**Background**

Many people who are paralysed on one side after a stroke can stand and step if the weak leg is driven for them. Rehabilitation clinics want a powered hip-and-knee exoskeleton for the left leg, worn over clothes, with a control cane for the sound hand. One machine is passed between patients, often several in a day. We expect 120 a year. It is a premium product: cost ranks after safety and fit.

**Goals**

- Help wearers of up to 100 kg out of a chair, lifting a 10 kg share of the trunk, and then walk.
- Hip and knee: 110 Nm for two seconds, 47 Nm continuously, up to 150°/s.
- Hip from 15° extended to 110° flexed; knee from straight, within 2°, to 120°.
- Ankle free from 10° toes down to 25° toes up, with a limp foot's toes held up by at least 2.5 Nm at neutral.
- Two hours of use at 60 W mean.
- If power fails, a standing wearer stays standing, and a helper can then seat them without tools.
- The wearer can cut the drives with the sound hand, and fasten the machine with it alone.

**Constraints**

- Hip to knee and knee to ankle each 380 to 450 mm; hips 360 to 420 mm wide; waists 800 to 1050 mm. Lengths and width change without tools.
- At most 100 mm thick beside the hip and knee.
- At most 5 mm under the foot, inside the wearer's own shoe.
- 8.5 kg worn, without the cane.
- 24 V system.
- No touchable surface above 50 °C.
- The cane stands unaided, carries 500 N, and sets its handle from 780 to 880 mm.
- The maker is a small orthopaedic device workshop. It cannot pay for moulds at this volume, and one fitter builds each machine with hand tools.

## Design

**Rising from the chair sets the size**

The hardest moment is leaving the seat with the thigh level. Ten kilograms at 430 mm is already 42 Nm at the knee, and the machine's own weight above the knee adds to that. For the whole posture I estimate 89 Nm to hold and 13 Nm to accelerate, so 102 Nm for two seconds against the 110 Nm asked. The hip needs far less, but I use the same drive there, so that the shop builds one unit twice.

**A drive in 90 mm**

I look at three drives. A screw actuator behind the thigh, on a 60 mm crank, has a lever of only 60 × cos 60° = 30 mm at the ends of the knee's 120°. For 110 Nm there it would have to push 3.7 kN, and it sits where the chair is. A flat motor with a 10:1 gear at 90 % needs 110 / 9 = 12 Nm. My 85 mm motor gives 1.6 Nm from a 10 mm stack, so that means about 76 mm of stack. Bearing, gear, board and covers take some 80 mm more in my layout, which is far over the 100 mm limit.

A flat strain-wave set of 100:1 wins. At 70 % efficiency the motor's 0.75 and 1.6 Nm become 52 and 112 Nm. The gear's own limits of 47 and 110 Nm therefore govern, with no reserve at either. At 150°/s the motor turns at 2500 rpm and its back voltage is 0.08 × 262 = 21 V, which leaves little of the 24 V to drive current. Full speed and full torque will not come together.

One crossed-roller ring, 80 × 96 × 8 mm, carries the joint, since two spaced bearings would cost width. Peel shims set its nip to 0.04 mm. A thin rod brings the output angle through the hollow motor shaft to a sensor chip under the driver board. From the wearer's side outward come output arm, bearing, gear, motor, the knee's brake, board and cap: 90 mm at the knee and 89 mm at the hip.

Both drives sit on the thigh's side of their joints. One lead crosses the hip and none crosses the knee.

**Links that fit the next patient**

Exchangeable bars would be lighter but need tools and a drawer of spares. I use telescopes: a 30 × 12 mm bar of 7075 aluminium slides between acetal liners in a 6061 channel, and a sprung pin locks it every 10 mm. At the longest setting 83 mm of bar is still guided, so 0.3 mm of play is about 0.2°. The pin's knob stands 6 mm out of the shell's edge where fingers can pull it. Alone it would catch on things, so the shell rises in a smooth ramp before and behind each knob, as high as the knob. The ramps are 10 mm wide, so that fingers still close on the 14 mm knob from its two free sides.

The thigh bar is one piece with the ring that takes the knee drive. The bar widens into that ring with a 32 mm radius, and this is the most loaded place in the leg: I estimate 370 MPa with the peak torque and the shin's push together, against a yield near 500 MPa. Every rise loads it again, and 7075 tires well below its yield, so the bar must be thicker there. How much has to be worked out, and tested over repeated rises and at the brake's full grip.

**Passing 110 Nm into a body**

The thigh cuff sits 172 mm from the hip and takes 110 / 0.172 = 640 N. The shin cuff sits 141 mm from the knee and takes 780 N. Screws that clamp nylon would creep loose, so both cuffs stand on metal saddles. The shin's saddle is 7075 and runs on as a hook round the front of the leg, inside the cuff's rib, where I estimate 150 MPa in bending.

The hip's torque must end on the pelvis. A 113 mm belt alone offers a lever of about 75 mm, so it would press with nearly 1500 N. I put a stiff 4 mm lumbar plate with two ribs behind the back. The belt pulls high and a pad presses low on the buttocks, 141 mm apart: 780 N on 16,550 mm² is 47 kPa at the peak and 20 kPa at the gear's rated torque. The pad is notched to spare the coccyx.

The bracket from hip to back is 8 mm of 7075, cut and rolled in one piece. Its 70 mm band twists with 110,000 / (0.31 × 70 × 8²) = 79 MPa and gives by about 2°. It slides behind the plate in 10 mm steps. I leave out a sideways hip pivot. That saves parts and width, but the leg cannot swing outward.

**The foot**

A driven ankle would put a motor at the worst place to carry one. A spring is enough. The footplate is 2.5 mm of hardened 420 stainless under a 2 mm insole, and only its thin upright enters the shoe beside the foot. A 16 N/mm coil spring pushes a plunger onto a finger of that upright. At neutral it is compressed 7.4 mm: 119 N × 26 mm = 3.1 Nm. Beyond 5° toes up it lets go and leaves the ankle free.

**When the power goes**

A spring-applied brake of 0.9 Nm on the knee's rotor holds 90 Nm at the joint, before gear friction helps. A red paddle, sunk in a finger hole behind the knee, frees it while pressed. The hip has no brake, because a standing wearer must be able to bend and sit. Instead the dropped relay lays 2.2 ohm across the drive rail, which damps both motors. The stop button hangs on the belt under the sound hand and opens the relay and a transistor in series.

**Cane, power and making**

A single-tipped cane falls over when let go. Four feet on 230 × 190 mm keep the whole housing inside their rectangle. The post and stem are 22 and 18 mm tube, with one snap button and a hole for it every 25 mm. The cane has its own cell and talks by radio.

The pack is 24 V, 6 Ah, so 144 Wh for the 120 Wh asked. The main lead enters the rear of the hip drum. The knee lead leaves the thigh shell over the bar's outer face, and its slack is a loop that rolls 55 mm inside the shell over the length range.

At 120 a year the shells, cuffs and cases are sintered PA12, mostly with 2 to 2.5 mm walls. Housings are turned, arms and bars milled, plates laser-cut. Motors, gears, bearings, brake, pins and buckle are bought.

The fitter presses the output bearing home before any teeth meet, meshes the spline in sight, and then lowers the motor in, turning its rotor by hand. Brake and board go on top of it. Arms, channels and bars follow, then leads, shells, cuffs and back unit. For service, the knee cap comes off with four screws and the thigh shell, which includes the hip's cap, with ten. The cuff pads peel out for washing.

**Check against the brief**

- 10 kg lift and 110 Nm: missed. The drive just reaches the peak if its gear gives the assumed 70 %, and a 450 mm thigh needs 102 × 450 / 430 = 107 Nm by my estimate, so both must be measured. The thigh bar must be made thicker at its ring, then load-tested.
- 47 Nm continuous: to be tested. Motor and gear are rated for it, but the caps have no vents.
- 150°/s: not shown. Nearly empty, at 3 V a cell, the pack gives 7 × 3 = 21 V, no more than the back voltage. A faster winding or an earlier cut-off has to be worked out, then tested under load.
- Hip: met, −20 to 125°. Knee: met, straight within 1.4° at the longest shank once the stop's buffer is pressed in, with 135° at the other stop.
- Ankle: met, 12° down to 28° up, with 3.1 Nm at neutral.
- Two hours at 60 W: met with a new pack. Once it has lost a sixth of its 144 Wh, nothing is left over and it must be replaced.
- Power failure: missed. A standing wearer's knee is held and the paddle needs no tools, but under 89 Nm the freed knee turns its rotor with 0.62 Nm, so at 0.62 × 2.2 / 0.08² = 213 rad/s, and sinks at about 120°/s: its damping must be made stronger. The hip is only damped, which is still to be tested, and halfway out of a chair the brake has 90 Nm against my 89 Nm estimate, which a 450 mm thigh raises to 89 × 450 / 430 = 93 Nm. The knee needs a brake with half as much again as that load, 1.5 × 93 / 100 = 1.40 Nm, which will be bigger and heavier. It can hold more than the gear's 110 Nm, so the gear's limit for a rare overload must be checked against it. This brake, the stronger damping and the thicker thigh bar are not in the model that follows, and no machine goes to a clinic before all three are.
- Stop under the sound hand: met. One-handed fastening, with hook tape and a side-release buckle: to be tested with wearers.
- Thigh and shank: met, 360 to 470 mm. Hips: met, about 340 to 435 mm. All three are set by pulling a pin, without tools. Waists: met, 720 to 1200 mm.
- Thickness: met at the hip, 89 mm. The knee has 90 mm in the model, and it must be checked that its new brake and thicker bar fit in the 10 mm left. Under the foot: met, 4.5 mm.
- Mass: missed. My sum of the parts is 9.3 kg against 8.5 kg, of which the back unit, battery and belt are 3.2 kg. Even carbon fibre for the lumbar plate and its ribs, 0.9 kg in aluminium, would save only about 0.9 × (1 − 1.6 / 2.8) = 0.4 kg of the 0.8 kg, and the safer knee will add some: will you accept a heavier machine?
- 24 V: met.
- Surface heat: to be tested. At 44 °C on the motor cover no new rise or walk begins; at 48 °C the leg only sits its wearer down.
- Cane: stands unaided, met; handle 734 to 934 mm, met; 500 N through the welds and grip, to be tested.
- Several patients a day: open. The sewn straps and the belt stay on the machine, so a way to disinfect them between wearers has to be worked out.
- Making: no moulds, met, as the shells, cuffs and cases are sintered. One fitter with hand tools: to be tried on a first machine, and the cane needs a welder.
- Cost: not costed.

design.py (build123d, millimetres) builds the pieces and their assembly, and ends with product, the parts list, where each made piece names the folder of its shop programs. Its other words: bodies: what moves as one, the first standing still; joins: how the copies of a body hold; joints: a tree, each at 0 in the pose drawn; stops: copies that meet at the end of a range; couples: gears, screws, belts and cables; followers: pushed along until they touch; springs: their two ends; cables: drawn only; order: each copy with the way it comes from, and how far; show: about six seconds of the product at work; stands: false if it is held, hung or bolted down; mounted: what a wall, door or bench holds; beside: lies by the product; bends: pressed aside as the other moves; carries: the load of its use; yearly: how many are made in a year; spec: the ratings, loads, sizes and flows of such a product; drives: what moves each axis; tools: tool points with their payload; balances: it walks, flies, swims or balances; unit: two parts of one bought reducer or screw. Part 1 of 4:

FILE: design.py
"""One-sided hip and knee exoskeleton for the left leg, with its back unit and its four-footed control cane."""

import math
from functools import cache

from build123d import *


# A link's frame has its origin on the joint's axis, X along the link, and Z outward, away from the wearer.

THIGH, SHANK = 430, 368  # hip to knee; knee to the end of the shank bar
THIGH_RISE, SHANK_LEAN = 3, 3
THIGH_SET, SHANK_SET = (360, 470), (318, 428)  # shortest and longest, both for wearers of about 1.5 to 1.9 m
# The knee's flexion is that of the bars. The ankle stands ahead of the shank bar, so at 5 degrees hip, knee and ankle are in line.
HIP_RANGE, KNEE_RANGE, ANKLE_RANGE = (-20, 125), (5, 140), (-12, 28)  # flexion
WIDTH_SET, STEP = (-30, 20), 10  # shift of the back unit; pitch of all lock holes

# ---- Drive, the same at hip and knee
RATIO = 100
HOUSING_D, HOUSING_Z, FLANGE_TOP, LEDGE = 114, 4, 17, (66, 15)  # the gear's housing; bore and underside of the ledge that carries the spline
MOTOR_PILOT, MOTOR_FLANGE, MOTOR_TOP, RIM_D = (92, 22), 20, 51.5, 100  # the motor's housing stands on it, on an H7/g6 pilot
ROLLER_ID, ROLLER_OD, ROLLER_Z, ROLLER_W, ROLLER_LANDS = 80, 96, 5, 8, (85, 91)  # crossed-roller ring CRBS 808
SHIM, NIP = 0.5, 0.04  # each ring's shim is peeled to suit its measured width and seat, so that the flanges close on this much nip
ROLLER_TOP = ROLLER_Z + ROLLER_W
SPLINE_D, SPLINE_Z, SPLINE_W, FLEX_Z, FLEX_BORE = 85, 20, 7, 10, 20  # strain-wave set, flat size 25
WAVE_BORE, WAVE_W, WAVE_RECESS = 24, 6.3, 38
SPLINE_TOP = SPLINE_Z + SPLINE_W
STATOR_D, STATOR_Z, STACK, ROTOR_ID, ROTOR_OD = 85, 35, 10, 42, 52
COIL_HEAD, HALL_RING, POCKET_D, POCKET_Z, BOSS_D, BOSS_TOP = 4, 0.8, 83, 30.5, 32, 41.4
BALL_ID, BALL_OD, BALL_W, BALL_Z = 17, 26, 5, 30.3  # a pair of 6803
CLIP_GROOVE_D, CLIP_GROOVE_W, CLIP_W, CLIP_WALL = 27, 0.7, 0.6, 1.8  # light spiral retaining ring for bore 26; it has no lugs
SHAFT_BORE, SHAFT_FLANGE, SHAFT_TOP, ROTOR_WEB = 6.6, 3, 42, 45
ROD_D, ROD_TIP_D, ROD_TIP_L, MAGNET_D, MAGNET_H, MAGNET_TOP = 6, 4, 8, 4, 2.5, 58.8
HALL_ANGLES, HALL_SENSOR = (190, 250, 310), (1.6, 3)  # between the coils, at the end of the magnets: radial by wide
STATOR_KEY, STATOR_KEY_Z, STATOR_KEY_IN = (2, 8), 43, 1.2  # the dowel that clocks the stator, and how far it stands into the bore
BRAKE_GAP, BRAKE_H = 2.5, 11  # at this gap the brake's steel leaves the magnets' end field to the Hall sensors
BRAKE_Z = (STATOR_Z + STACK + BRAKE_GAP, STATOR_Z + STACK + BRAKE_GAP + BRAKE_H)
BRAKE_D, BRAKE_DISC, BRAKE_EAR, BRAKE_SQUARE = 52, (40, BRAKE_Z[0] + 1.4, BRAKE_Z[0] + 2.9), (7, 2), 20
LEVER_ANGLE, LEVER_PIVOT, LEVER_PIN, LEVER_SWING = 328, (22, BRAKE_Z[1] - 1.2), (1.5, 10), 4  # the brake's hand release, behind the knee
LEVER_W, LEVER_T, LEVER_BEND, LEVER_FACE, PADDLE_D, PADDLE_Z = 6, 2, 2.5, 53.5, 22, 40
PILOT_D, PILOT_H, HUB_POCKET = 22, 3, (19.5, 26.5, 7.5)
SEAL_BORE, SEAL_LEAD, SEAL_ID, SEAL_CORD, SEAL_Z, CLAMP_D = 90.5, (0.6, 30), 88, 1.5, 2, 90  # the lead-in: its width, and its angle to the axis
WAIST_STEP, MOTOR_WAIST = (96, 24), (89.5, 40.5)  # outside of the motor's housing: diameter, and how far up
HUB_RECESS, ROTOR_BELL, RING_BORE = 69, (35, 19.8, BOSS_TOP + 0.7), HOUSING_D + 0.6
COVER_TOP, SPACER = 54, 7
DRIVER_D, BOARD_T = 76, 1.6
DRIVER_Z = COVER_TOP + SPACER
FIT, GLUE_GAP, SLIP = 0.04, 0.06, 0.02  # play of a pilot, a bonded seat and a dowel, on the diameter
PRESS, KEY_GRIP, PLUG_GRIP = 0.03, 0.02, 0.06  # grip on a dowel or the pack's plug, on the stator's small dowel and on the centre plug, on the diameter


def ring(diameter, count, start=0):
    """Points on a bolt circle."""
    return [(diameter / 2 * math.cos(a), diameter / 2 * math.sin(a)) for a in (math.radians(start + 360 * k / count) for k in range(count))]


def polar(radius, angle):
    return radius * math.cos(math.radians(angle)), radius * math.sin(math.radians(angle))


FRAME_PCD, CAP_PCD, OUTPUT_PCD = 105, 92, 62
FRAME_BOLTS, OUTPUT_BOLTS, OUTPUT_DOWEL = ring(FRAME_PCD, 8, 22.5), ring(OUTPUT_PCD, 8), polar(OUTPUT_PCD / 2, 22.5)
SPLINE_BOLTS, FLEX_BOLTS, WAVE_BOLTS, ROTOR_BOLTS = ring(75, 12), ring(30, 9), ring(30, 4), ring(11.5, 3)
CAP_BOLTS, COVER_BOLTS, DRIVER_BOLTS = ring(CAP_PCD, 4, 45), ring(CAP_PCD, 4, 70), ring(66, 4, 45)
MOTOR_BOLTS, BRAKE_BOLTS, FLANGE_DOWEL = ring(106, 4, 45), ring(59, 3, 30), polar(FRAME_PCD / 2, 270)
PHASE_PADS, PHASE_SLOT = [(x, 32) for x in (-6, 0, 6)], (0, 32, 19, 6.4, 2.7)
PHASE_PIN, PHASE_HOLE, PHASE_PROUD = 1.9, 2.3, 1.5  # the pins stand out of the board for their solder fillets
HALL_ANGLE, BRAKE_ANGLE, SOCKET_R, HALL_HOLE_D = 248, 292, 31, 9  # the sockets under the driver board
HALL_HOLE = polar(37.5, HALL_ANGLE)
HEAT_LUG, HEAT_TIP, HEAT_SOCKET = (5.5, 3.2, 0.5), (2.8, 4.5, 9), (33.5, 0)  # the thermistor on the motor cover: its ring; its bead's size, start and end
ARM_D, ARM_Z0, ARM_Z1 = 115, -7, -1  # output arms
STOP_ANGLE, STOP_HALF, STOP_R, NOTCH_R = 90, 8, (47, 57), 44  # the lug on a fixed arm, and the notch in which it runs
BUFFER, BUFFER_PROUD = (5.4, 7), 1  # radial by long; the lug presses it in and then meets metal
KNEE_SWEEP = (STOP_ANGLE + 180 - KNEE_RANGE[1], STOP_ANGLE + 180 - KNEE_RANGE[0])  # where the lug's middle runs on each output arm
HIP_SWEEP = (STOP_ANGLE + 270 - HIP_RANGE[1], STOP_ANGLE + 270 - HIP_RANGE[0])

# ---- Telescopic links
DRUM_R, BAR_W, BAR_T, BAR_EDGE, BAR_PLAY = 61, 30, 12, 3, 0.15
CHANNEL_X, CHANNEL_W, CHANNEL_TOP, BAR_HOME = (66, 266), 47, 15, 68
CHANNEL_Z = -BAR_PLAY
RING_BLEND = 32  # radius by which the thigh bar widens into the knee ring, behind the cap
THIGH_BAR, SHANK_BAR = THIGH_SET[0] - BAR_HOME, SHANK_SET[0] - BAR_HOME
TRAVEL = THIGH_SET[1] - THIGH_SET[0]
LINER_T, LINER_X, LAND_GAP, LID_T, TONGUE_END, TONGUE_X = 2, (71, 261), 0.5, 3, 194, 60.5
BOLT_Y, LOCK_X, LOCK_D, LOCK_HOLE_DEPTH, LOCK_STROKE, STOP_SCREW_X = 20.3, 212, 5, 6, 6.5, 6
LOCK_SLOT = (LOCK_D + 0.1, LOCK_D + 0.7)  # along a bar and across it, so that the channel takes the bar's twist before the pin does


def pairs(*xs):
    """Holes in both walls of a channel."""
    return [(x, y) for x in xs for y in (-BOLT_Y, BOLT_Y)]


TONGUE_HOLES, TONGUE_DOWELS = pairs(72, 90, 108, 131, 153, 187), [(81, BOLT_Y), (177, -BOLT_Y)]
SHIN_BOLTS, THIGH_BOLTS, LID_BOLTS, COVER_SCREWS = pairs(131, 153), pairs(153, 187), pairs(201, 258), pairs(232)
TONGUE_WINDOWS, CHANNEL_THREAD = [(94, 0, 36, 24, 6), (152, 0, 68, 22, 6)], 10.5
COLLAR_X, COLLAR_TOP = (44, CHANNEL_X[0] - 0.5), 12  # a rib round the hip drive, over the step in its arm
LID_HOLES = LID_BOLTS + COVER_SCREWS
LOCK_HOLES = [LOCK_X - BAR_HOME - k for k in range(0, TRAVEL + 1, STEP)]  # from a bar's inner end
STRUT_T, LAP, LAP_SUNK, LAP_BOLTS = 5, 56, 1, [(-49.5, -6.2), *[(x, 6.2) for x in (-49.5, -29, -8)]]

# ---- Shells. Rows: x, half width, top, corner across, corner high, lean of the side
WALL, GAP, CAP_TOP, CAP_SCREW_SEAT, CAP_BOSS_TOP = 2.5, 1, 73, 61, 64.5
THIGH_SEAM, SHANK_SEAM, SKIRT_X = -10.5, -14.5, 62
THIGH_ROWS = [(0, 61.5, CAP_TOP, 28, 26, 2.5), (16, 59.5, CAP_TOP, 28, 26, 2.5), (32, 55, 72.5, 28, 26, 2.5), (46, 50, 70, 28, 26, 2.5), (60, 45, 64.5, 26, 25, 2.5),
              (78, 39, 55.5, 22, 22, 2), (98, 34.5, 47, 17, 17, 1.5), (122, 31, 41, 12, 12, 1), (152, 28.5, 36.5, 8, 8, 0.5), (200, 27.3, 34, 6, 6, 0),
              (270, 27, 33, 5, 5, 0)]
SHANK_ROWS = [(0, 61, 32, 27, 33, 0), (16, 59, 32, 27, 33, 0), (32, 53.5, 32, 25, 32, 0), (46, 48, 32, 22, 28, 0), (60, 43, 31.5, 19, 22, 0),
              (78, 38, 29, 15, 16, 0), (98, 34, 26, 12, 12, 0), (122, 31, 23.5, 9, 9, 0), (152, 29, 21.5, 7.5, 7.5, 0), (200, 27.6, 19.8, 6, 6, 0),
              (272, 27, 18.6, 4.5, 4.5, 0)]
THIGH_EDGE_SCREWS, SHANK_EDGE_SCREWS, EDGE_SCREW_UP, EDGE_PAD = (80, 163, 243), (121, 191, 261), 3.7, 3
# Knee cap rows: angle round its shoulder, reach of the nose, radius of the nose, radius of the blend
CAP_SHOULDER = (58.3, 47, 27)  # radius and height where the shoulder starts, and its width
CAP_ROWS = [(0, 22.5, 15, 14), (15, 22, 15, 18), (30, 19.5, 15, 22), (45, 13.5, 16, 26), (60, 5.5, 17, 30), (73, 1.5, 18, 32), (86, 0.5, 18, 32)]
NOSE_FOOT = (20, 14, 5)
FINGER_HOLE = (17, 22, 5)  # over the brake's paddle: diameter inside and outside, and depth
LEAD_D, LINK_LEAD_D, LEAD_ANGLE, LEAD_Z = 6, 4.5, 200, 63.5
LEAD_BUSH, LEAD_EARS, LEAD_WALL = (8, 12), (3, 15.6), (-5.7, 2)  # an oval that lets the lead's plug through
LINK_LEAD, NOSE_X = (8, 20), 80  # the line on which the knee lead leaves the thigh shell and enters the cap
LOOP_R, LOOP_X, LOOP_Z = 15, (170, 236), 26.5  # its slack is a loop that rolls inside the shell
GROMMET_D, GROMMET_RIM, NOSE_WALL = 7, (9.5, 1.2), 5
TIP_RECESS, EDGE_VENT = (42, 14.5, 0.8), (175, -2, 3)  # round the thigh bar: width, top, depth; in the shell's front edge: x, z, diameter
LOCK_OPENING, DISC_END = 15, 42
LOCK_RAMP = (20, 10, 10)  # before and behind a lock's knob: length, width, and height above the channel, which is the knob's own
HIP_DISC_R, HIP_DISC_Z, HIP_DISC_BOLTS, HIP_DISC_GAP = 59.8, -16, ring(44, 3, 90), (37, 93)

# ---- Cuffs: x of the middle, length, outer radius, z of the centre, angles of the front and rear edge
THIGH_CUFF, SHIN_CUFF = (172, 96, 94, -110, -38, 38), (141, 70, 66, -85, -125, 50)
THIGH_RIB, SHIN_RIB = 54, 42  # width of the rib by which each is screwed on
CUFF_WALL, SLOT_W, STRAP_W, STRAP_T, LAYER_GAP, PAD_T, PAD_OVER = 4, 5, 50, 1.5, 0.1, 8, 7
BRIDGE, BRIDGE_R, EAR_H = 14, (4, 2), 8  # a strap folds round a bar of pear section: its width, its radii at the slot and at the edge
THIGH_EAR, SHIN_EAR, REAR_EAR = (13, 28, 6), (13, 36, 6), (20, 38, 8)  # crest and end from the edge, and width
THIGH_TAB, SHIN_TAB, TAB_LAP, SEWN_LAP = 130, 90, 20, 35  # hook tape that holds 650 and 450 N; the fold halves the strap's pull
CUFF_SEAT, CUFF_WASHER = 4, (12, 3.2, 1.5)  # the seat is the plastic under the washers
SADDLE, SADDLE_POST = (9, 48, 2), 7  # the thigh cuff stands on two metal saddles, whose posts pass through its seat
THIGH_RECESS = (16, 3, 1, -19)  # in the front of that cuff's rib: length, width, depth, angle
# The shin's saddle runs on as a hook inside its cuff's rib, round the front of the shin
HOOK_X, HOOK_ANGLES, HOOK_BARE = (124, 160), (-15, -86), -28  # along the link; where its inner arc starts and ends; where the rib begins to cover it
HOOK_R, HOOK_HAUNCH = 65.8, 7.5  # radius of the face on which the shell bears; radius at its root
HOOK_BACK = (68.5, 5.5)  # radius of its back and how far that is off centre, which tapers it
HOOK_PLAY, HOOK_SKIN, HOOK_SPOT = 0.3, 1.5, 6.2  # room behind its back, nylon over that, seat of a front screw
SHIN_BLEND, SHIN_RUN_OUT = 14, 30  # width of the rib's upper flank; radius by which it runs out into the shell

# ---- Ankle and footplate below the shoe's rim
ANKLE, ANKLE_Z, ANKLE_R = (42, -30), 78, 16  # the pivot from the end of the shank bar, and above the plate's underside
STRUT_Z, CHEEK_Z, THRUST_T, PIVOT_PLAY = (-14, 8), -4.5, 1, 0.1  # the mechanism lies behind the strut
PIVOT_D, PIVOT_SEAT, PIVOT_FLANGE, PIVOT_THREAD, ANKLE_PAD = 14, 1.5, (28, 3.5), (8.6, 9.9), (30, 3)
PLATE_T, PLATE_BEND, INSOLE_T, UPRIGHT_R, UPRIGHT_FOOT = 2.5, 4, 2, 15, (-34, 10)
TOE_FINGER, STOP_FINGER = (29, 26, 4), (23, 92, 21)  # on the upright: reach, angle from the rear, and radius of the nose or angle of the width
PLUNGER_Y, PLUNGER_TIP, PLUNGER_HEAD, PLUNGER_TRAVEL = -6.5, (7.95, 16.5), (9.8, 2), (-6.5, 1)
SPRING_BOX, SPRING_BORE, SPRING_SCREW, SPRING_THREAD = ((-44, 18), (-BAR_W / 2, 1)), 10.25, 12, 15
TOE_SPRING = {"wire": 1.8, "outer": 9.8, "active_coils": 13, "free_length": 46.2}  # 16 N a mm: 3.1 N m at neutral, 4.6 at the stop
HEEL = [(62, 16, 30), (62, 82, 30), (-40, 82, 120)]  # corners and radii
PLATE_SOLE = [*HEEL, (-114, 102, 16), (-114, 11, 16), (-55, 16, 40)]  # it ends behind the ball of the foot
SOLE = [*HEEL, (-130, 108, 70), (-206, 98, 28), (-196, 36, 50), (-130, 8, 70), (-55, 16, 40)]
SOLE_SLOTS = [(x, y, length, 9, 4.4) for x, length, ys in ((-76, 56, (28, 43, 58, 73)), (-12, 52, (41, 55, 69)), (36, 28, (35, 49, 63))) for y in ys]

# ---- Pelvic bracket, in the pelvis frame: X to the rear, Y up
BRACKET_BEND_X, BRACKET_R, BRACKET_END, BRACKET_RISE, BRACKET_BAND = 86, 64, 232, (60, 125), (76, 146)
BRACKET_T = 8  # the hip's peak torque twists it with 79 MPa, and by 2 degrees
BRACKET_Z = ARM_Z1 - BRACKET_T
SPINE = 215  # from the knee ring to the wearer's middle

# ---- Back unit: X toward the sound side, Y up from the hip axis, Z to the rear from the lumbar plate's rear face
LUMBAR, LUMBAR_T = (206, -13, 410), 4  # width, bottom, top
LUMBAR_WINDOWS = [(-11, 306, 42, 38), (60, 306, 56, 38), (-46, 372, 80, 52), (59, 368, 54, 62), (-14, 192, 42, 44), (-21, 111, 30, 54),
                  (-26, 29, 68, 54), (60, 33, 54, 42)]
RIB, RIB_X, RIB_Y, RIB_SCREWS = 10, (-72, 20), (12, 338), range(20, 331, 62)  # two square ribs take the hip's torque up and down the plate
FRAME_W, FRAME_Y, FRAME_D, FRAME_R = 220, (-20, 417), 17, 16
FRAME_SEAM, FRAME_SLOT = (7, 376, 22, 0.8, 0.6), (0, 364, 130, 4, 1.9)  # a seam in its face: inset, top, corner, width, depth; a recess above the pad
FRAME_NOTCHES = [(76, 100), (122, 146)]  # in its left rim, beside the bracket; the plate's edge shows in them
BACK_PAD, BACK_PAD_T = (186, 222, 352), 10
# When the hip extends, the sacral pad pushes on both buttocks, 141 mm below the belt's pull: 20 kPa at the rated torque and 47 at the peak
SACRAL_PAD, COCCYX_NOTCH, SACRAL_RIBS, SACRAL_RIB_TOP = (186, -10, 86), (28, 42), (-82, -60, -14, 10, 60, 82), 64
GUIDE_X, GUIDE_WALL, GUIDE_FLOOR, GUIDE_LOCK, GUIDE_STOP_Y = (-103, 3), 10, 7, -15, 22
GUIDE_Y = sum(BRACKET_BAND) / 2
GUIDE_HALF = (BRACKET_BAND[1] - BRACKET_BAND[0]) / 2 + GUIDE_WALL
GUIDE_TOP = BRACKET_T + 2 * BAR_PLAY + GUIDE_FLOOR
GUIDE_BOLTS = [(x, GUIDE_Y + side * (GUIDE_HALF - GUIDE_WALL / 2)) for x in (-97, -85, -55, -4) for side in (-1, 1)]
GUIDE_WINDOW, GUIDE_STOP_X, WIDTH_HOLE_D = (-53, GUIDE_Y - 8, 52, 38, 6), -36, LOCK_D + 0.6  # the pin finds its hole though the unit hangs low
GUIDE_OUTLINE = (sum(GUIDE_X) / 2, GUIDE_Y, GUIDE_X[1] - GUIDE_X[0], 2 * GUIDE_HALF, 3)
GUIDE_WAY = (BRACKET_BAND[0] - 0.2, BRACKET_BAND[1] + 0.2, GUIDE_TOP - GUIDE_FLOOR + 0.1)
CASE_SEAT, LEAD_WAY, PLATE_GROMMET = 4, (-61, -45), (-56, 207, 12)
PACK_SOCKET_AT, PACK_SOCKET, PACK_SOCKET_PITCH = (-53, 310), (16, 8.4), 22  # XT60, for a panel
BOX_W, CONTROL_Y, CONTROL_D, BATTERY_Y, BATTERY_D, BATTERY_SLANT = 206, (157, 226), 48, (278, 410), 46, 46
CONTROL_BOLTS = [(x, y) for x in (-96, 96) for y in (164, 219)]
BATTERY_BOLTS = [(x, y) for x in (-96, 96) for y in (332, 402)]
PLATE_BOLTS = [(x, -4) for x in (-94, 94)]
CONTROLLER, CONTROLLER_AT, CONTROLLER_Z = (130, 56), (18, 191.5), 5
CONTROLLER_BOLTS = [(x, y) for x in (-61, 61) for y in (-24, 24)]
PACK, PACK_AT = (135, 72, 40), (12, 366)  # 7S2P 18650
POWER_AT, SOCKET_AT, JACK_AT, STOP_LEAD_AT, STOP_LEAD_D = (190, 30), (-72, 32), (316, 16), (180, 20), 4
BUZZER_AT = (20, -20)  # on the control board; the case has holes over it

# ---- Belt: half of its path from the spine, and its edges (distance along it, bottom, top)
BELT_T, BELT_BACK, BELT_R1, BELT_SIDE, BELT_R2, BELT_ARC = 8, 70, 82, 106, 120, 40
BELT_EDGES = [(0, 88, 201), (70, 88, 201), (205, 94, 203), (311, 118, 214), (362, 136, 216), (382, 146, 212), (392, 154, 206), (397, 162, 200)]
BELT_BAR, BELT_BAR_X, BELT_BAR_Y, BELT_ROWS = (16, 100, 1.5), (-48, 48), 145, (103, 165, 187)  # two bars clamp the cloth
BELT_BOLTS = [(x, y) for x in BELT_BAR_X for y in BELT_ROWS]
BELT_STUD, BELT_WASHER = 7, (15, 3.2, 1.5)
BELT_PAD, BELT_CLOTH = (0, 6), (6, 2)  # its layers: depth from the wearer's side, and thickness
WEB_W, WEB_Y, WEB_LAP, TAIL_SLOPE, TAIL_DROP, TAIL_RUN = 38, 181, 57, 36, 62, 44
TAIL_HEM = 10  # the tail's doubled end keeps it from running out of the buckle
# On the sound side the webbing is sewn on over WEB_LAP from here, far behind the wing's tip, which slides under the buckle and the other wing.
WEB_ROOT, WEB_END = 94, 60  # from the back; its loose end. Both halves adjust, for waists of 720 to 1200 mm
BUCKLE_L, BUCKLE_BAR = 52, (17, 3)  # the bars that the webbing goes round: from the middle, diameter
POD, POD_AT, POD_EARS, POD_WALLS = (34, 46, 32), (122, 136), (62, 16, 7), (2.3, 4)  # of the stop button, on the sound side
POD_BOLTS = [(x, 12) for x in (-24, 24)]

# ---- Cane: X along its base, Z up
CANE_AT, CANE_TURN = (-22, 735), -25
FOOT_AT, FOOT_H, FOOT_SOLE, LEG_D, LEG_KNEE, LEG_APEX, LEG_R, TUBE_WALL = (115, 95), 40, 6, 18, 118, 262, 45, 1.5
POST_D, POST_Z, STEM_D, STEM_Z, CANE_HOLES = 22, (140, 590), 18, (260, 742), range(323, 524, 25)
CANE_PIN_Z, CANE_PIN_D = CANE_HOLES[4], 6  # its middle setting; the grip sets from 734 to 934 mm
BRACE_D, BRACE_Z, COLLAR_D, COLLAR_Z = 6, 158, 26, (569, 594)
GRIP_SOCKET, GRIP_NECK, GRIP_Z, GRIP_PIN_Z = (26, 700), 30, 817, 715
CROSS_SEAT, TUNNEL_D = 15, COLLAR_D + 1  # head and insert of the grip's screw, from the far side; at the low settings the post goes up into the housing
STEM_HOLES = [(CANE_PIN_Z, CANE_PIN_D + 0.2, STEM_D / 2), (GRIP_PIN_Z, 4.2, STEM_D)]
CASE = [(27, 614, 4), (27, 729, 4), (-71, 729, 4), (-71, 640, 30), (-54, 614, 6)]
HEAD = [(20, 716, 3), (20, 737, 3), (-14, 737, 10), (-60, 752, 3), (-60, 845, 4), (-110, 859, 4), (-114, 843, 10), (-99, 804, 60), (-71, 752, 40),
        (-68, 716, 3)]
SHOULDER = [(-68, 750), (-60, 750), (-14, 735), (17, 735)]  # where the case's top slopes up into the head
CASE_HALF, HEAD_HALF, HATCH, HATCH_SCREW = 32, 18, (-30, 674, 38, 96), (-4, 680)
CASE_SCREWS, HEAD_SCREWS = [(-58, 646), (20, 622)], [(-72, 770), (-101, 844), (-62, 738), (-24, 735)]
THUMB_AT, ROCKER_Z, RADIO, RADIO_AT, RADIO_Y = (-78, 812), 682, (34, 64), (-33, 676), 22
RADIO_BOLTS, CANE_JACK_AT = [(-13, -28), (13, -28), (13, 8)], (-58, 712)
CANE_INLET_D, USB_C = 12, (8.4, 2.6, 6.2)  # the cane charges by USB-C, so that the pack's 29.4 V plug cannot enter it

CLEAR = {2.5: 2.9, 3: 3.4, 4: 4.5, 5: 5.5}
PITCH = {2.5: 0.45, 3: 0.5, 4: 0.7, 5: 0.8, 8: 0.75, 12: 1.75}
HEAD_SUNK = {3: 6.72, 4: 8.96, 5: 11.2}  # ISO 10642
LEAD_IN = 0.4


# ================================================================ Shared features

def chamfered(profile):
    """(diameter, z) corners as (radius, z) points; a third number breaks that corner."""
    points = [Vector(c[0] / 2, c[1]) for c in profile]
    out = []
    for k, (corner, here) in enumerate(zip(profile, points)):
        near = (points[k - 1], points[(k + 1) % len(points)])
        out += [here + (other - here).normalized() * corner[2] for other in near] if len(corner) > 2 else [here]
    return [(p.X, p.Y) for p in out]


def turned(profile, mode=Mode.ADD):
    """Revolves (diameter, z) corners about Z."""
    with BuildSketch(Plane.XZ) as half:
        Polygon(*chamfered(profile), align=None)
    revolve(half.sketch, Axis.Z, mode=mode)


def sleeve(outer, inner, z0, z1, mode=Mode.ADD):
    turned([(inner, z0), (outer, z0), (outer, z1), (inner, z1)], mode)


def slab(sketch, z0, z1, mode=Mode.ADD, plane=Plane.XY):
    """Extrudes a sketch between two heights above a plane."""
    extrude(plane.offset(z0) * sketch, z1 - z0, dir=plane.z_dir, mode=mode)


def block(xs, ys, zs, mode=Mode.ADD):
    with Locations((sum(xs) / 2, sum(ys) / 2, sum(zs) / 2)):
        Box(abs(xs[1] - xs[0]), abs(ys[1] - ys[0]), abs(zs[1] - zs[0]), mode=mode)


def rounded(corners):
    """A sketch through (x, y, radius) corners."""
    with BuildSketch() as outline:
        Polygon(*[c[:2] for c in corners], align=None)
        for x, y, radius in corners:
            if radius:
                fillet(outline.vertices().sort_by_distance((x, y, 0))[0], radius)
    return outline.sketch


def panel(x, y, width, height, radius):
    with BuildSketch() as outline:
        with Locations((x, y)):
            RectangleRounded(width, height, radius)
    return outline.sketch


def sector(radii, angles):
    """A piece of a ring."""
    with BuildSketch() as piece:
        with BuildLine():
            for radius in radii:
                CenterArc((0, 0), radius, angles[0], angles[1] - angles[0])
            for angle in angles:
                Line(*[polar(radius, angle) for radius in radii])
        make_face()
    return piece.sketch


def down(points, z):
    """Places on a face that looks along +Z; `up` on one that looks along -Z."""
    return [Pos(x, y, z) for x, y in points]


def up(points, z):
    return [Pos(x, y, z) * Rot(180, 0, 0) for x, y in points]


def bores(places, steps, mode=Mode.SUBTRACT):
    """A round feature at each place, from (diameter, depth) corners."""
    with BuildPart() as tool:
        turned([(0, -steps[0][1]), *[(d, -depth) for d, depth in steps], *([(0, -steps[-1][1])] if steps[-1][0] else [])])
    with Locations(*places):
        add(tool.part, mode=mode)


def point(d):
    """Length of a 118 degree drill point."""
    return d / 2 / math.tan(math.radians(59))


def holes(places, d, depth, blind=False, lead=0):
    mouth = [(d + 2 * lead, 0), (d, lead)] if lead else [(d, 0)]
    bores(places, [*mouth, (d, depth), *([(0, depth + point(d))] if blind else [])])


def tapped(places, size, depth):
    """Blind threads, drilled three pitches deeper."""
    core, drilled = size - PITCH[size], depth + 3 * PITCH[size]
    bores(places, [(size, 0), (size, depth), (core, depth), (core, drilled), (0, drilled + point(core))])


def countersunk(places, size, depth):
    bores(places, [(HEAD_SUNK[size], 0), (CLEAR[size], (HEAD_SUNK[size] - CLEAR[size]) / 2), (CLEAR[size], depth)])


def counterbored(places, size, head, depth, above=30):
    """Screw holes from the seat of the head, with room for it above."""
    bores(places, [(head, -above), (head, 0), (CLEAR[size], 0), (CLEAR[size], depth)])


def posts(places, d, height):
    bores(places, [(d, 0), (d, height)], Mode.ADD)


def between(rows, x):
    """The row at x, on smooth curves through the rows that start level and never overshoot."""
    k = max(i for i in range(len(rows) - 1) if rows[i][0] <= x or i == 0)
    rate = lambda i, j: (rows[i + 1][j] - rows[i][j]) / (rows[i + 1][0] - rows[i][0])

    def slope(i, j):
        if i in (0, len(rows) - 1):
            return rate(i - 1, j) if i else 0
        a, b = rate(i - 1, j), rate(i, j)
        return 2 * a * b / (a + b) if a * b > 0 else 0

    h = rows[k + 1][0] - rows[k][0]
    t = (x - rows[k][0]) / h
    return (x, *((1 + 2 * t) * (1 - t) ** 2 * rows[k][j] + t * (1 - t) ** 2 * h * slope(k, j) + t * t * (3 - 2 * t) * rows[k + 1][j]
                 + t * t * (t - 1) * h * slope(k + 1, j) for j in range(1, len(rows[0]))))


def span(step, thickness):
    """Length along the middle of a strip of a straight, or of an (inner radius, angle) bend."""
    return (step[0] + thickness / 2) * math.radians(abs(step[1])) if isinstance(step, tuple) else step


def edges_at(edges, s):
    """Bottom and top of a strip at s, between (s, bottom, top) knots."""
    a, b = next(((a, b) for a, b in zip(edges, edges[1:]) if s <= b[0]), edges[-2:])
    t = min(max((s - a[0]) / (b[0] - a[0]), 0), 1)
    return a[1] + (b[1] - a[1]) * t, a[2] + (b[2] - a[2]) * t


def strip_end(path, thickness, start):
    """Where a strip's middle line ends, and which way it heads."""
    for step in path:
        if isinstance(step, tuple):
            radius = math.copysign(step[0] + thickness / 2, step[1])
            start = start * Pos(0, radius) * Rot(0, 0, step[1]) * Pos(0, -radius)
        else:
            start = start * Pos(step, 0)
    return start


def strip(path, thickness, edges, start=Location()):
    """Sheet that stands along Z and runs from start along X, through straights and bends (+ turns left)."""
    here, done, pieces = start, 0, []
    for step in path:
        length = span(step, thickness)

        def place(s):
            if not isinstance(step, tuple):
                return here * Pos(s, 0)
            radius = math.copysign(step[0] + thickness / 2, step[1])
            return here * Pos(0, radius) * Rot(0, 0, step[1] * s / length) * Pos(0, -radius)

        def cut(s, half=thickness / 2, heights=None):
            low, high = heights or edges_at(edges, done + s)
            return place(s) * Wire.make_polygon([(0, -half, low), (0, half, low), (0, half, high), (0, -half, high)])

        stops = [0, *(e[0] - done for e in edges if 0.5 < e[0] - done < length - 0.5), length]
        for a, b in zip(stops, stops[1:]):
            first, last = edges_at(edges, done + a), edges_at(edges, done + b)
            if not isinstance(step, tuple):
                pieces.append(Solid.make_loft([cut(a), cut(b)], ruled=True))
                continue
            centre = (here * Pos(0, math.copysign(step[0] + thickness / 2, step[1]))).position
            axis, turn = Axis(centre, Plane(here).z_dir * math.copysign(1, step[1])), abs(step[1]) * (b - a) / length
            if first == last:
                pieces.append(Solid.revolve(Face(cut(a)), turn, axis))
            else:
                band = Solid.revolve(Face(cut(a, heights=(min(first + last) - 1, max(first + last) + 1))), turn, axis)
                pieces.append(band & Solid.make_loft([cut(a + (b - a) * k / 6, thickness / 2 + 1) for k in range(7)]))
        here, done = place(length), done + length
    add(pieces)


# ================================================================ Skin

def link_section(row, bottom, half=False):
    x, width, top, across, high, lean = row
    foot, knee, crown = Vector(x, width, bottom), Vector(x, width - lean, top - high), Vector(x, width - lean - across, top)
    corner = [knee, knee + (knee - foot).normalized() * high * 0.55, crown + Vector(0, across * 0.55, 0), crown]
    side = [Edge.make_line(foot, knee), Edge.make_bezier(*corner)]
    if half:
        return Wire([*side, Edge.make_line(crown, (x, 0, top)), Edge.make_line((x, 0, top), (x, 0, bottom)), Edge.make_line((x, 0, bottom), foot)])
    other = lambda p: Vector(p.X, -p.Y, p.Z)
    return Wire([*side, Edge.make_line(crown, other(crown)), Edge.make_bezier(*map(other, corner[::-1])),
                 Edge.make_line(other(knee), other(foot)), Edge.make_line(other(foot), foot)])


def link_body(rows, bottom, wall=0):
    """A drum that flows into a link; with a wall, the room inside it."""
    def inset(x):
        row, ahead = between(rows, x), between(rows, x + 0.01)
        thick = [wall * math.hypot(1, (ahead[j] - row[j]) / 0.01) for j in (1, 2)]
        return x, row[1] - thick[0], row[2] - thick[1], row[3] - thick[0], row[4] - thick[1], row[5]

    bottom -= bool(wall)
    stations = [inset((rows[-1][0] - wall) * k / 26) for k in range(27)]
    with BuildPart() as body:
        add(Solid.make_loft([link_section(row, bottom) for row in stations]))
        if not wall:
            fillet(body.faces().sort_by(Axis.X)[-1].edges().sort_by(Axis.Z)[1:], 2)
        add(Solid.revolve(Face(link_section(stations[0], bottom, half=True)), 180, Axis.Z))
    return body.part


def link_plan(rows, start=0):
    """The outline of a link at its seam, from start to the tip, or all round the drum."""
    tip = rows[-1][0]
    side = [between(rows, start + (tip - start) * k / 20)[:2] for k in range(21)]
    with BuildSketch() as plan:
        with BuildLine():
            Spline(*side)
            Spline(*[(x, -y) for x, y in side])
            Line(side[-1], (tip, -side[-1][1]))
            if start:
                Line(side[0], (start, -side[0][1]))
            else:
                ThreePointArc(side[0], (-side[0][1], 0), (0, -side[0][1]))
        make_face()
        fillet(plan.vertices().group_by(Axis.X)[-1], 2)
    return plan.sketch


def edge_places(rows, xs, seam):
    """Places on both sides of a shell, looking out of it."""
    found = []
    for x in xs:
        width, slope = between(rows, x)[1], (between(rows, x + 1)[1] - between(rows, x - 1)[1]) / 2
        found += [Plane((x, side * width, seam + EDGE_SCREW_UP), x_dir=(0, 0, 1), z_dir=(-slope, side, 0)).location for side in (-1, 1)]
    return found


def cap_level(z, radius, reach, nose, blend):
    """The knee cap's outline at one height: a circle with a blended nose."""
    centre = Vector(radius + reach - nose, 0, z)
    x = ((radius + blend) ** 2 - (nose + blend) ** 2 + centre.X ** 2) / (2 * centre.X)
    hollow, axis = Vector(x, math.sqrt((radius + blend) ** 2 - x * x), z), Vector(0, 0, z)
    a, c = hollow + (axis - hollow).normalized() * blend, hollow + (centre - hollow).normalized() * blend
    b = hollow + ((a + c) / 2 - hollow).normalized() * blend
    other = lambda p: Vector(p.X, -p.Y, p.Z)
    return Wire([Edge.make_three_point_arc(a, (-radius, 0, z), other(a)), Edge.make_three_point_arc(other(a), other(b), other(c)),
                 Edge.make_three_point_arc(other(c), (radius + reach, 0, z), c), Edge.make_three_point_arc(c, b, a)])


def cap_body(wall=0):
    radius, start, width = CAP_SHOULDER
    foot, levels = BAR_T + 0.3 - bool(wall), []
    for t in (0, 0.25, 0.5, 0.75):
        reach, nose, blend = (a + (b - a) * t * t for a, b in zip(NOSE_FOOT, CAP_ROWS[0][1:]))
        levels.append(cap_level(foot + (start - foot) * t, DRUM_R + (radius - DRUM_R) * t - wall, reach, nose - wall, blend + wall))
    for angle, reach, nose, blend in CAP_ROWS:
        out, rise = polar(1, angle)
        levels.append(cap_level(start + (CAP_TOP - start - wall) * rise, radius - width + (width - wall) * out, reach, nose - wall, blend + wall))
    return Solid.make_loft(levels)


def cap_bosses():
    """Four bosses that stand on the motor cover, with the screws sunk in the cap's shoulder."""
    posts(up(CAP_BOLTS, COVER_TOP), 9, CAP_BOSS_TOP - COVER_TOP)
    bores(up(CAP_BOLTS, CAP_BOSS_TOP - 0.1), [(9, 0), (9, 0.2), (6.5, 3)], Mode.ADD)
    counterbored(down(CAP_BOLTS, CAP_SCREW_SEAT), 3, 6.2, CAP_SCREW_SEAT - COVER_TOP)


def edge_holes(places):
    posts([p * Pos(0, 0, -WALL + 0.7) for p in places], 7, EDGE_PAD - WALL + 0.7)
    counterbored([p * Pos(0, 0, -1) for p in places], 2.5, 5, EDGE_PAD, 3)


def shell_openings(rows, seam):
    """The way out for the bar, a slot by which the shell lifts off past the lock's knob, and the ramps beside that knob"""
    block((rows[-1][0] - 5, rows[-1][0] + 1), (-BAR_W / 2 - 0.8, BAR_W / 2 + 0.8), (seam - 1, BAR_T + 0.8), Mode.SUBTRACT)
    holes([LOCK_PLACE * Pos(0, 0, 8)], LOCK_OPENING, 8)
    block((LOCK_X - LOCK_OPENING / 2, LOCK_X + LOCK_OPENING / 2), (CHANNEL_W / 2, CHANNEL_W), (seam - 1, BAR_T / 2), Mode.SUBTRACT)
    (length, width, height), root = LOCK_RAMP, between(rows, LOCK_X)[1] - 1
    for side in (-1, 1):  # they lead clothes and edges over the knob
        near, top = LOCK_X + side * (LOCK_OPENING / 2 + 0.5), CHANNEL_W / 2 + height
        ramp = rounded([(near, root, 0), (near, top, 1), (near + side * 3, top, 6), (near + side * length, root, 0)])
        slab(ramp, (BAR_T - width) / 2, (BAR_T + width) / 2)


def keyhole(place, wall):
    """A grommet's hole, open downward so that the lead comes out with its plugs on"""
    holes([place * Pos(0, 0, 1)], GROMMET_D, wall + 2)
    slab(panel(5, 0, 10, LINK_LEAD_D + 0.5, 0.1), -wall - 1, 1, Mode.SUBTRACT, Plane(place))


def oval(size, more=0):
    return panel(0, 0, size[0] + more, size[1] + more, (size[0] + more) / 2 - 0.1)


LOCK_PLACE = Pos(LOCK_X, CHANNEL_W / 2, BAR_T / 2) * Rot(-90, 0, 0)
LEAD_PLACE = Rot(0, 0, LEAD_ANGLE) * Pos(54, 0, LEAD_Z) * Rot(0, 90, 0)
TIP_PLACE = Pos(THIGH_ROWS[-1][0], *LINK_LEAD) * Rot(0, 90, 0)
NOSE_PLACE = Pos(NOSE_X, -LINK_LEAD[0], LINK_LEAD[1]) * Rot(0, 90, 0)
CLIP_PLACE = Pos(LOOP_X[1] - 8, LINK_LEAD[0], LOOP_Z) * Rot(0, 90, 0)
PADDLE_PLACE = Rot(0, 0, LEVER_ANGLE) * Pos(LEVER_FACE, 0, PADDLE_Z) * Rot(0, 90, 0)


@cache
def make_thigh_shell():
    with BuildPart() as shell:
        add(link_body(THIGH_ROWS, THIGH_SEAM))
        slab(oval(LEAD_BUSH, 4), -14, LEAD_WALL[1], plane=Plane(LEAD_PLACE))
        add(link_body(THIGH_ROWS, THIGH_SEAM, WALL), mode=Mode.SUBTRACT)
        block((-70, SKIRT_X), (-70, 70), (THIGH_SEAM - 1, 0), Mode.SUBTRACT)  # the pelvic bracket swings under the drum
        cap_bosses()
        edge_holes(edge_places(THIGH_ROWS, THIGH_EDGE_SCREWS, THIGH_SEAM))
        shell_openings(THIGH_ROWS, THIGH_SEAM)
        keyhole(TIP_PLACE, WALL)
        tip, (width, top, depth), (x, z, d) = THIGH_ROWS[-1][0], TIP_RECESS, EDGE_VENT
        block((tip - depth, tip + 1), (-width / 2, width / 2), (THIGH_SEAM + 3, top), Mode.SUBTRACT)
        holes([Pos(x, -between(THIGH_ROWS, x)[1] - 1, z) * Rot(90, 0, 0)], d, WALL + 1.5)
        slab(panel(-1.2, 0, 8.4, LINK_LEAD_D + 3, 0.5), -4, 4, plane=Plane(CLIP_PLACE))  # a clip for the fixed end of the lead's loop
        holes([CLIP_PLACE * Pos(0, 0, 4)], LINK_LEAD_D, 8)
        slab(panel(2, 0, 4, LINK_LEAD_D - 1, 0.1), -4, 4, Mode.SUBTRACT, Plane(CLIP_PLACE))
        slab(oval(LEAD_BUSH), -14, 6, Mode.SUBTRACT, Plane(LEAD_PLACE))
        slab(oval(LEAD_EARS, 0.4), -14, LEAD_WALL[0], Mode.SUBTRACT, Plane(LEAD_PLACE))
        slab(oval(LEAD_BUSH, 4.4), LEAD_WALL[1], 6, Mode.SUBTRACT, Plane(LEAD_PLACE))
    return shell.part


@cache
def make_knee_cap():
    (narrow, wide, depth), mouth = FINGER_HOLE, PADDLE_PLACE * Pos(0, 0, 0.5) * Rot(180, 0, 0)
    funnel = lambda wall: [(narrow + 2 * wall, 0), (2 * wide - narrow + 2 * wall, 2 * depth)]
    with BuildPart() as room:
        add(cap_body(WALL))
        bores([mouth], funnel(1.8))
    with BuildPart() as cap:
        add(cap_body())
        add(room.part, mode=Mode.SUBTRACT)
        bores([mouth], funnel(0))  # the brake's paddle lies sunk in it, where a finger reaches and a chair's edge does not
        cap_bosses()
        posts([NOSE_PLACE], GROMMET_RIM[0] + 1, NOSE_WALL)
        holes([NOSE_PLACE * Pos(0, 0, 2), NOSE_PLACE * Pos(0, 0, -NOSE_WALL)], GROMMET_RIM[0] + 0.4, 2)
        keyhole(NOSE_PLACE, NOSE_WALL)
    return cap.part


@cache
def make_shank_shell():
    def clear_of_thigh(body, wall):
        """Room for the knee ring and cap, and for the thigh bar at full flexion."""
        floor = ARM_Z1 + 1.4 if wall else SHANK_SEAM - 1
        drum = Solid.make_cylinder(DRUM_R + GAP + wall, 60, Plane.XY.offset(floor))
        flexed, low = Rot(0, 0, 180 - KNEE_RANGE[1]), max(floor, ARM_Z1)
        folded = flexed * Pos(0, -21 - wall, ARM_Z1 - wall) * Solid.make_box(150, 100, 60)
        round_bar = offset(thigh_bar_outline(), 0.8 + wall, mode=Mode.PRIVATE)
        blend = flexed * Pos(0, 0, low) * Solid.extrude(round_bar.face(), (0, 0, BAR_T + GAP + wall - low))
        return body.cut(drum, folded.cut(Solid.make_cylinder(DRUM_R - WALL, 60, Plane.XY.offset(-20)))).cut(blend)

    with BuildPart() as shell:
        add(clear_of_thigh(link_body(SHANK_ROWS, SHANK_SEAM), 0))
        add(clear_of_thigh(link_body(SHANK_ROWS, SHANK_SEAM, WALL), WALL), mode=Mode.SUBTRACT)
        round_arm = offset(arm_blank(CHANNEL_X[0] + 48), 0.8, mode=Mode.PRIVATE)
        slab(round_arm, ARM_Z0, ARM_Z1 + 0.4, Mode.SUBTRACT)
        slab(round_arm & panel(CHANNEL_X[0] + 10, 0, 25, ARM_D, 1), ARM_Z1, CHANNEL_Z + 0.4, Mode.SUBTRACT)
        block((-70, DISC_END + 0.3), (-70, 70), (SHANK_SEAM - 1, ARM_Z1 + 0.3), Mode.SUBTRACT)  # the inner disc is part of the cover
        edge_holes(edge_places(SHANK_ROWS, SHANK_EDGE_SCREWS, SHANK_SEAM))
        shell_openings(SHANK_ROWS, SHANK_SEAM)
    return shell.part


def inner_cover(rows, seam, start, edge_screws):
    """The lid on the wearer's side of a link. One that runs round the drum has a rim there: the white disc behind the knee ring."""
    lid, tip, places = CHANNEL_Z - LID_T, rows[-1][0], edge_places(rows, edge_screws, seam)
    with BuildPart() as cover:
        slab(link_plan(rows, start), seam - WALL, seam if start else ARM_Z1)
        chamfer(cover.faces().sort_by(Axis.Z)[0].edges(), 1.2)
        if not start:
            slab(link_plan([(x, width - WALL) for x, width, *_ in rows]), seam, 0, Mode.SUBTRACT)
            block((DISC_END, tip + 1), (-70, 70), (seam, 0), Mode.SUBTRACT)
        side = between(rows, LOCK_X)[1] - 0.1
        block((LOCK_X - LOCK_OPENING / 2 + 0.3, LOCK_X + LOCK_OPENING / 2 - 0.3), (side - 2.2, side), (seam - 1, 0.5))  # closes the lock's slot
        holes([LOCK_PLACE * Pos(0, 0, 8)], LOCK_OPENING, 7.5)
        block((tip - WALL, tip - 0.2), (-BAR_W / 2 - 0.5, BAR_W / 2 + 0.5), (seam - 1, -0.8))
        for place in places:
            with Locations(place * Pos(-0.7, 0, -EDGE_PAD - 3.25)):
                Box(2 * EDGE_SCREW_UP, 8, 6.5)
        posts(down(COVER_SCREWS, lid), 6.4, lid - seam + 1)
        holes([p * Pos(0, 0, -EDGE_PAD) for p in places], 3.5, 5)
        countersunk(up(COVER_SCREWS, seam - WALL), 3, 20)
    return cover.part


@cache
def make_thigh_cover():
    with BuildPart() as cover:
        add(inner_cover(THIGH_ROWS, THIGH_SEAM, SKIRT_X, THIGH_EDGE_SCREWS))
        for x, _ in THIGH_BOLTS[::2]:
            slab(panel(x, 0, *[size + 0.5 for size in SADDLE[:2]], SADDLE[2]), THIGH_SEAT, THIGH_SEAM, Mode.SUBTRACT)
    return cover.part


@cache
def make_shank_cover():
    with BuildPart() as cover:
        add(inner_cover(SHANK_ROWS, SHANK_SEAM, 0, SHANK_EDGE_SCREWS))
        slab(hook_outline(HOOK_PLAY), HOOK_X[0] - HOOK_PLAY, HOOK_X[1] + HOOK_PLAY, Mode.SUBTRACT, ACROSS_LINK)
    return cover.part


@cache
def make_hip_disc():
    """Covers the output screws, and its rim shuts the stop's notch against fingers"""
    with BuildPart() as disc:
        sleeve(2 * HIP_DISC_R, 0, HIP_DISC_Z, -0.6)
        fillet(disc.edges().sort_by(Axis.Z)[0], 5)
        turned([(0, HIP_DISC_Z + 2), (2 * HIP_DISC_R - 4, HIP_DISC_Z + 2, 3), (2 * HIP_DISC_R - 4, 0), (0, 0)], Mode.SUBTRACT)
        slab(sector((HIP_DISC_R - 5, HIP_DISC_R + 1), HIP_DISC_GAP), BRACKET_Z - 0.3, 0, Mode.SUBTRACT)
        posts(down(HIP_DISC_BOLTS, BRACKET_Z), 10, BRACKET_Z - HIP_DISC_Z - 1)
        countersunk(up(HIP_DISC_BOLTS, HIP_DISC_Z), 3, 10)
    return disc.part


# ================================================================ Drive

C = LEAD_IN
OUTER_SEAT, INNER_SEAT, BALL_TOP = ROLLER_TOP + SHIM - NIP, ROLLER_Z - SHIM + NIP, BALL_Z + 2 * BALL_W
HOUSING = [(ROLLER_OD, HOUSING_Z, C), (HOUSING_D, HOUSING_Z, C), (HOUSING_D, FLANGE_TOP, C), (MOTOR_PILOT[0] - FIT, FLANGE_TOP),
           (MOTOR_PILOT[0] - FIT, MOTOR_PILOT[1], C), (SPLINE_D + FIT, MOTOR_PILOT[1], C), (SPLINE_D + FIT, SPLINE_Z), (LEDGE[0], SPLINE_Z, C), (*LEDGE, C),
           (ROLLER_LANDS[1] - 4, LEDGE[1]), (ROLLER_LANDS[1], OUTER_SEAT), (ROLLER_OD, OUTER_SEAT)]
MOTOR_FLOOR = (SPLINE_TOP + 0.5, SPLINE_TOP + 2)  # over the wave generator, and over the spline's screws
MOTOR_HOUSING = [(MOTOR_PILOT[0], FLANGE_TOP, C), (HOUSING_D - 1, FLANGE_TOP, C), (HOUSING_D - 1, MOTOR_FLANGE, C), (WAIST_STEP[0], MOTOR_FLANGE), WAIST_STEP,
                 (MOTOR_WAIST[0], WAIST_STEP[1]), MOTOR_WAIST, (RIM_D, MOTOR_WAIST[1]), (RIM_D, MOTOR_TOP, C), (STATOR_D + GLUE_GAP, MOTOR_TOP, C),
                 (STATOR_D + GLUE_GAP, BOSS_TOP), (23.5, BOSS_TOP), (23.5, BALL_TOP), (BALL_OD, BALL_TOP), (BALL_OD, MOTOR_FLOOR[0], C),
                 (BOSS_D + 6, MOTOR_FLOOR[0]), (BOSS_D + 6, MOTOR_FLOOR[1]), (SPLINE_D + 0.6, MOTOR_FLOOR[1]), (SPLINE_D + 0.6, MOTOR_PILOT[1] + 0.3),
                 (MOTOR_PILOT[0], MOTOR_PILOT[1] + 0.3)]
HUB_TOP = ROLLER_TOP + 1.5
HUB = [(FLEX_BORE, ARM_Z1, C), (ROLLER_ID, ARM_Z1, C), (ROLLER_ID, ROLLER_TOP), (ROLLER_LANDS[0], ROLLER_TOP), (ROLLER_LANDS[0], HUB_TOP),
       (HUB_RECESS, HUB_TOP, C), (HUB_RECESS, FLEX_Z), (FLEX_BORE, FLEX_Z, C)]
CLAMP_RING = [(ROLLER_ID - PLUG_GRIP, ARM_Z1, C), (CLAMP_D, ARM_Z1, C), (CLAMP_D, SEAL_Z - 1), (SEAL_ID, SEAL_Z - 1), (SEAL_ID, SEAL_Z + 1),
              (CLAMP_D, SEAL_Z + 1), (CLAMP_D, INNER_SEAT - 0.3, C), (ROLLER_LANDS[0], INNER_SEAT - 0.3), (ROLLER_LANDS[0], INNER_SEAT),
              (ROLLER_ID - PLUG_GRIP, INNER_SEAT, C)]
WAVE_Z, WAVE_SEAT = SPLINE_TOP - WAVE_W, SPLINE_TOP - SHAFT_FLANGE
SHAFT = [(SHAFT_BORE, WAVE_Z + 0.3), (WAVE_BORE - FIT, WAVE_Z + 0.3, C), (WAVE_BORE - FIT, WAVE_SEAT), (WAVE_RECESS - 1, WAVE_SEAT),
         (WAVE_RECESS - 1, SPLINE_TOP), (19.5, SPLINE_TOP), (19.5, BALL_Z), (BALL_ID, BALL_Z), (BALL_ID, SHAFT_TOP, C), (SHAFT_BORE, SHAFT_TOP)]
SQUARE_TOP, SQUARE_D = BRAKE_DISC[2] + 0.6, 25

ROTOR_HUB = [(ROTOR_BELL[0], STATOR_Z), (ROTOR_ID - GLUE_GAP, STATOR_Z, C), (ROTOR_ID - GLUE_GAP, ROTOR_WEB, C), (SQUARE_D, ROTOR_WEB),
             (SQUARE_D, SQUARE_TOP, C), (17, SQUARE_TOP), (17, ROTOR_WEB), (SHAFT_BORE, ROTOR_WEB, C), (SHAFT_BORE, SHAFT_TOP),
             (BALL_ID + FIT, SHAFT_TOP), (BALL_ID + FIT, BALL_TOP, C), (ROTOR_BELL[1], BALL_TOP), ROTOR_BELL[1:], ROTOR_BELL[::2]]
ROD_FOOT, ROD_TOP = FLEX_Z + 2.5, MAGNET_TOP - 1
ROD = [(0, ROD_FOOT - ROD_TIP_L), (ROD_TIP_D - GLUE_GAP, ROD_FOOT - ROD_TIP_L, 1), (ROD_TIP_D - GLUE_GAP, ROD_FOOT), (ROD_D, ROD_FOOT, C), (ROD_D, ROD_TOP),
       (0, ROD_TOP)]
CENTRE_PLUG = [(0, ARM_Z1 - PILOT_H), (PILOT_D - FIT, ARM_Z1 - PILOT_H, C), (PILOT_D - FIT, ARM_Z1), (FLEX_BORE + PLUG_GRIP, ARM_Z1),
               (FLEX_BORE + PLUG_GRIP, FLEX_Z - 1.5), (FLEX_BORE - SLIP, FLEX_Z - 1), (FLEX_BORE - SLIP, ROD_FOOT, C), (0, ROD_FOOT)]
MOTOR_COVER = [(BRAKE_D + GLUE_GAP, MOTOR_TOP - 1), (STATOR_D, MOTOR_TOP - 1, C), (STATOR_D, MOTOR_TOP), (RIM_D, MOTOR_TOP), (RIM_D, COVER_TOP, C),
               (BRAKE_D + GLUE_GAP, COVER_TOP, C)]
KEY_PLACE, KEY_WALL = Pos(RIM_D / 2, 0, STATOR_KEY_Z) * Rot(0, 90, 0), (RIM_D - STATOR_D) / 2
LEVER_PLACE = Rot(0, 0, LEVER_ANGLE) * Pos(LEVER_PIVOT[0], 0, LEVER_PIVOT[1]) * Rot(-90, 0, 0)  # X outward, Y toward the gear, Z along its pivot
HEAT_PLACE = Pos(*COVER_BOLTS[-1], COVER_TOP) * Rot(0, 0, 90)


@cache
def make_drive_housing():
    """Holds the output bearing and the circular spline; it is open at the top, so that the gear is meshed in sight."""
    with BuildPart() as housing:
        turned(HOUSING)
        holes(up(FRAME_BOLTS, HOUSING_Z), 4, FLANGE_TOP - HOUSING_Z)
        holes(up([FLANGE_DOWEL], HOUSING_Z), 4 - PRESS, FLANGE_TOP - HOUSING_Z, lead=C)
        holes(down(SPLINE_BOLTS, SPLINE_Z), 3, SPLINE_Z - LEDGE[1])
        tapped(down(MOTOR_BOLTS, FLANGE_TOP), 3, 8)
    return housing.part


@cache
def make_motor_housing():
    with BuildPart() as housing:
        turned(MOTOR_HOUSING)
        sleeve(STATOR_D + GLUE_GAP, BOSS_D, STATOR_Z, BOSS_TOP, Mode.SUBTRACT)
        sleeve(POCKET_D, BOSS_D, POCKET_Z, STATOR_Z, Mode.SUBTRACT)
        sleeve(CLIP_GROOVE_D, 0, BALL_Z - CLIP_GROOVE_W, BALL_Z, Mode.SUBTRACT)
        holes(down(MOTOR_BOLTS, MOTOR_FLANGE), CLEAR[3], MOTOR_FLANGE - FLANGE_TOP)
        tapped(down(CAP_BOLTS + COVER_BOLTS, MOTOR_TOP), 3, 7.5)
        holes([KEY_PLACE], STATOR_KEY[0] - KEY_GRIP, KEY_WALL + 1)
    return housing.part


@cache
def make_output_hub():
    with BuildPart() as hub:
        turned(HUB)
        sleeve(2 * HUB_POCKET[1], 2 * HUB_POCKET[0], ARM_Z1, ARM_Z1 + HUB_POCKET[2], Mode.SUBTRACT)
        holes(down(FLEX_BOLTS, FLEX_Z), 4, FLEX_Z - ARM_Z1)
        holes(up(OUTPUT_BOLTS, ARM_Z1), 4, FLEX_Z - ARM_Z1)
        holes(up([OUTPUT_DOWEL], ARM_Z1), 4 - PRESS, 7, blind=True, lead=C)
    return hub.part


@cache
def make_centre_plug():
    """Pressed into the hub's bore; it centres the flexspline, the output arm and the encoder rod."""
    with BuildPart() as plug:
        turned(CENTRE_PLUG)
        holes(down([(0, 0)], ROD_FOOT), ROD_TIP_D, ROD_TIP_L + 1, blind=True, lead=C)
    return plug.part


@cache
def make_clamp_ring():
    with BuildPart() as clamp:
        turned(CLAMP_RING)
    return clamp.part


@cache
def make_rotor_shaft():
    with BuildPart() as shaft:
        turned(SHAFT)
        holes(up(WAVE_BOLTS, WAVE_SEAT), 3, SHAFT_FLANGE)
        tapped(down(ROTOR_BOLTS, SHAFT_TOP), 2.5, 6)
    return shaft.part


def brake_square(more=0):
    return panel(0, 0, BRAKE_SQUARE + more, BRAKE_SQUARE + more, 1)


@cache
def make_rotor_hub():
    """Its square drives the brake's disc."""
    with BuildPart() as hub:
        turned(ROTOR_HUB)
        slab(panel(0, 0, 2 * SQUARE_D, 2 * SQUARE_D, 1) - brake_square(-0.1), ROTOR_WEB, SQUARE_TOP, Mode.SUBTRACT)
        holes(down(ROTOR_BOLTS, ROTOR_WEB), 2.7, ROTOR_WEB - SHAFT_TOP)
    return hub.part


@cache
def make_encoder_rod():
    """Brings the output angle through the hollow shaft to the driver board."""
    with BuildPart() as rod:
        turned(ROD)
        holes(down([(0, 0)], ROD_TOP), MAGNET_D + 0.1, MAGNET_H - 1)
    return rod.part


@cache
def make_motor_cover():
    with BuildPart() as cover:
        turned(MOTOR_COVER)
        holes(down(CAP_BOLTS + COVER_BOLTS, COVER_TOP), CLEAR[3], 4)
        holes(down(DRIVER_BOLTS + BRAKE_BOLTS, COVER_TOP), 2.5, 4)
        holes(down([HALL_HOLE], COVER_TOP), HALL_HOLE_D, 4)
        slab(panel(*PHASE_SLOT), MOTOR_TOP - 1, COVER_TOP, Mode.SUBTRACT)
    return cover.part


@cache
def make_driver_board():
    with BuildPart() as board:
        sleeve(DRIVER_D, 0, 0, BOARD_T)
        holes(down(DRIVER_BOLTS, BOARD_T), 2.7, BOARD_T)
        holes(down(PHASE_PADS, BOARD_T), PHASE_HOLE, BOARD_T)
    return board.part


STATOR_TOP = STATOR_Z + STACK + COIL_HEAD + HALL_RING


@cache
def make_stator():
    """A ring on its coils carries three Hall sensors, and three pins that are soldered in the driver board. Its keyway sets their angle."""
    pin, keyway = DRIVER_Z + BOARD_T + PHASE_PROUD - STATOR_TOP, (STATOR_KEY[0] + GLUE_GAP) / 2
    with BuildPart() as stator:
        sleeve(STATOR_D, ROTOR_OD + 1, STATOR_Z, STATOR_Z + STACK)
        block((STATOR_D / 2 - STATOR_KEY_IN - 0.3, STATOR_D), (-keyway, keyway), (STATOR_Z, STATOR_Z + STACK), Mode.SUBTRACT)
        for z0, z1 in ((STATOR_Z - COIL_HEAD, STATOR_Z), (STATOR_Z + STACK, STATOR_Z + STACK + COIL_HEAD)):
            with Locations((0, 0, (z0 + z1) / 2)), PolarLocations(33.5, 18):  # the heads of the coils
                Box(12, 8.6, z1 - z0)
        sleeve(80, 56, STATOR_TOP - HALL_RING, STATOR_TOP)
        with Locations(*[Rot(0, 0, angle) * Pos(ROTOR_OD / 2 + 0.6, 0, STATOR_Z + STACK) for angle in HALL_ANGLES]):
            Box(*HALL_SENSOR, COIL_HEAD + HALL_RING, align=(Align.MIN, Align.CENTER, Align.MIN))
        bores(up(PHASE_PADS, STATOR_TOP), [(PHASE_PIN, 0), (PHASE_PIN, pin - C), (PHASE_PIN - 2 * C, pin)], Mode.ADD)
    return stator.part
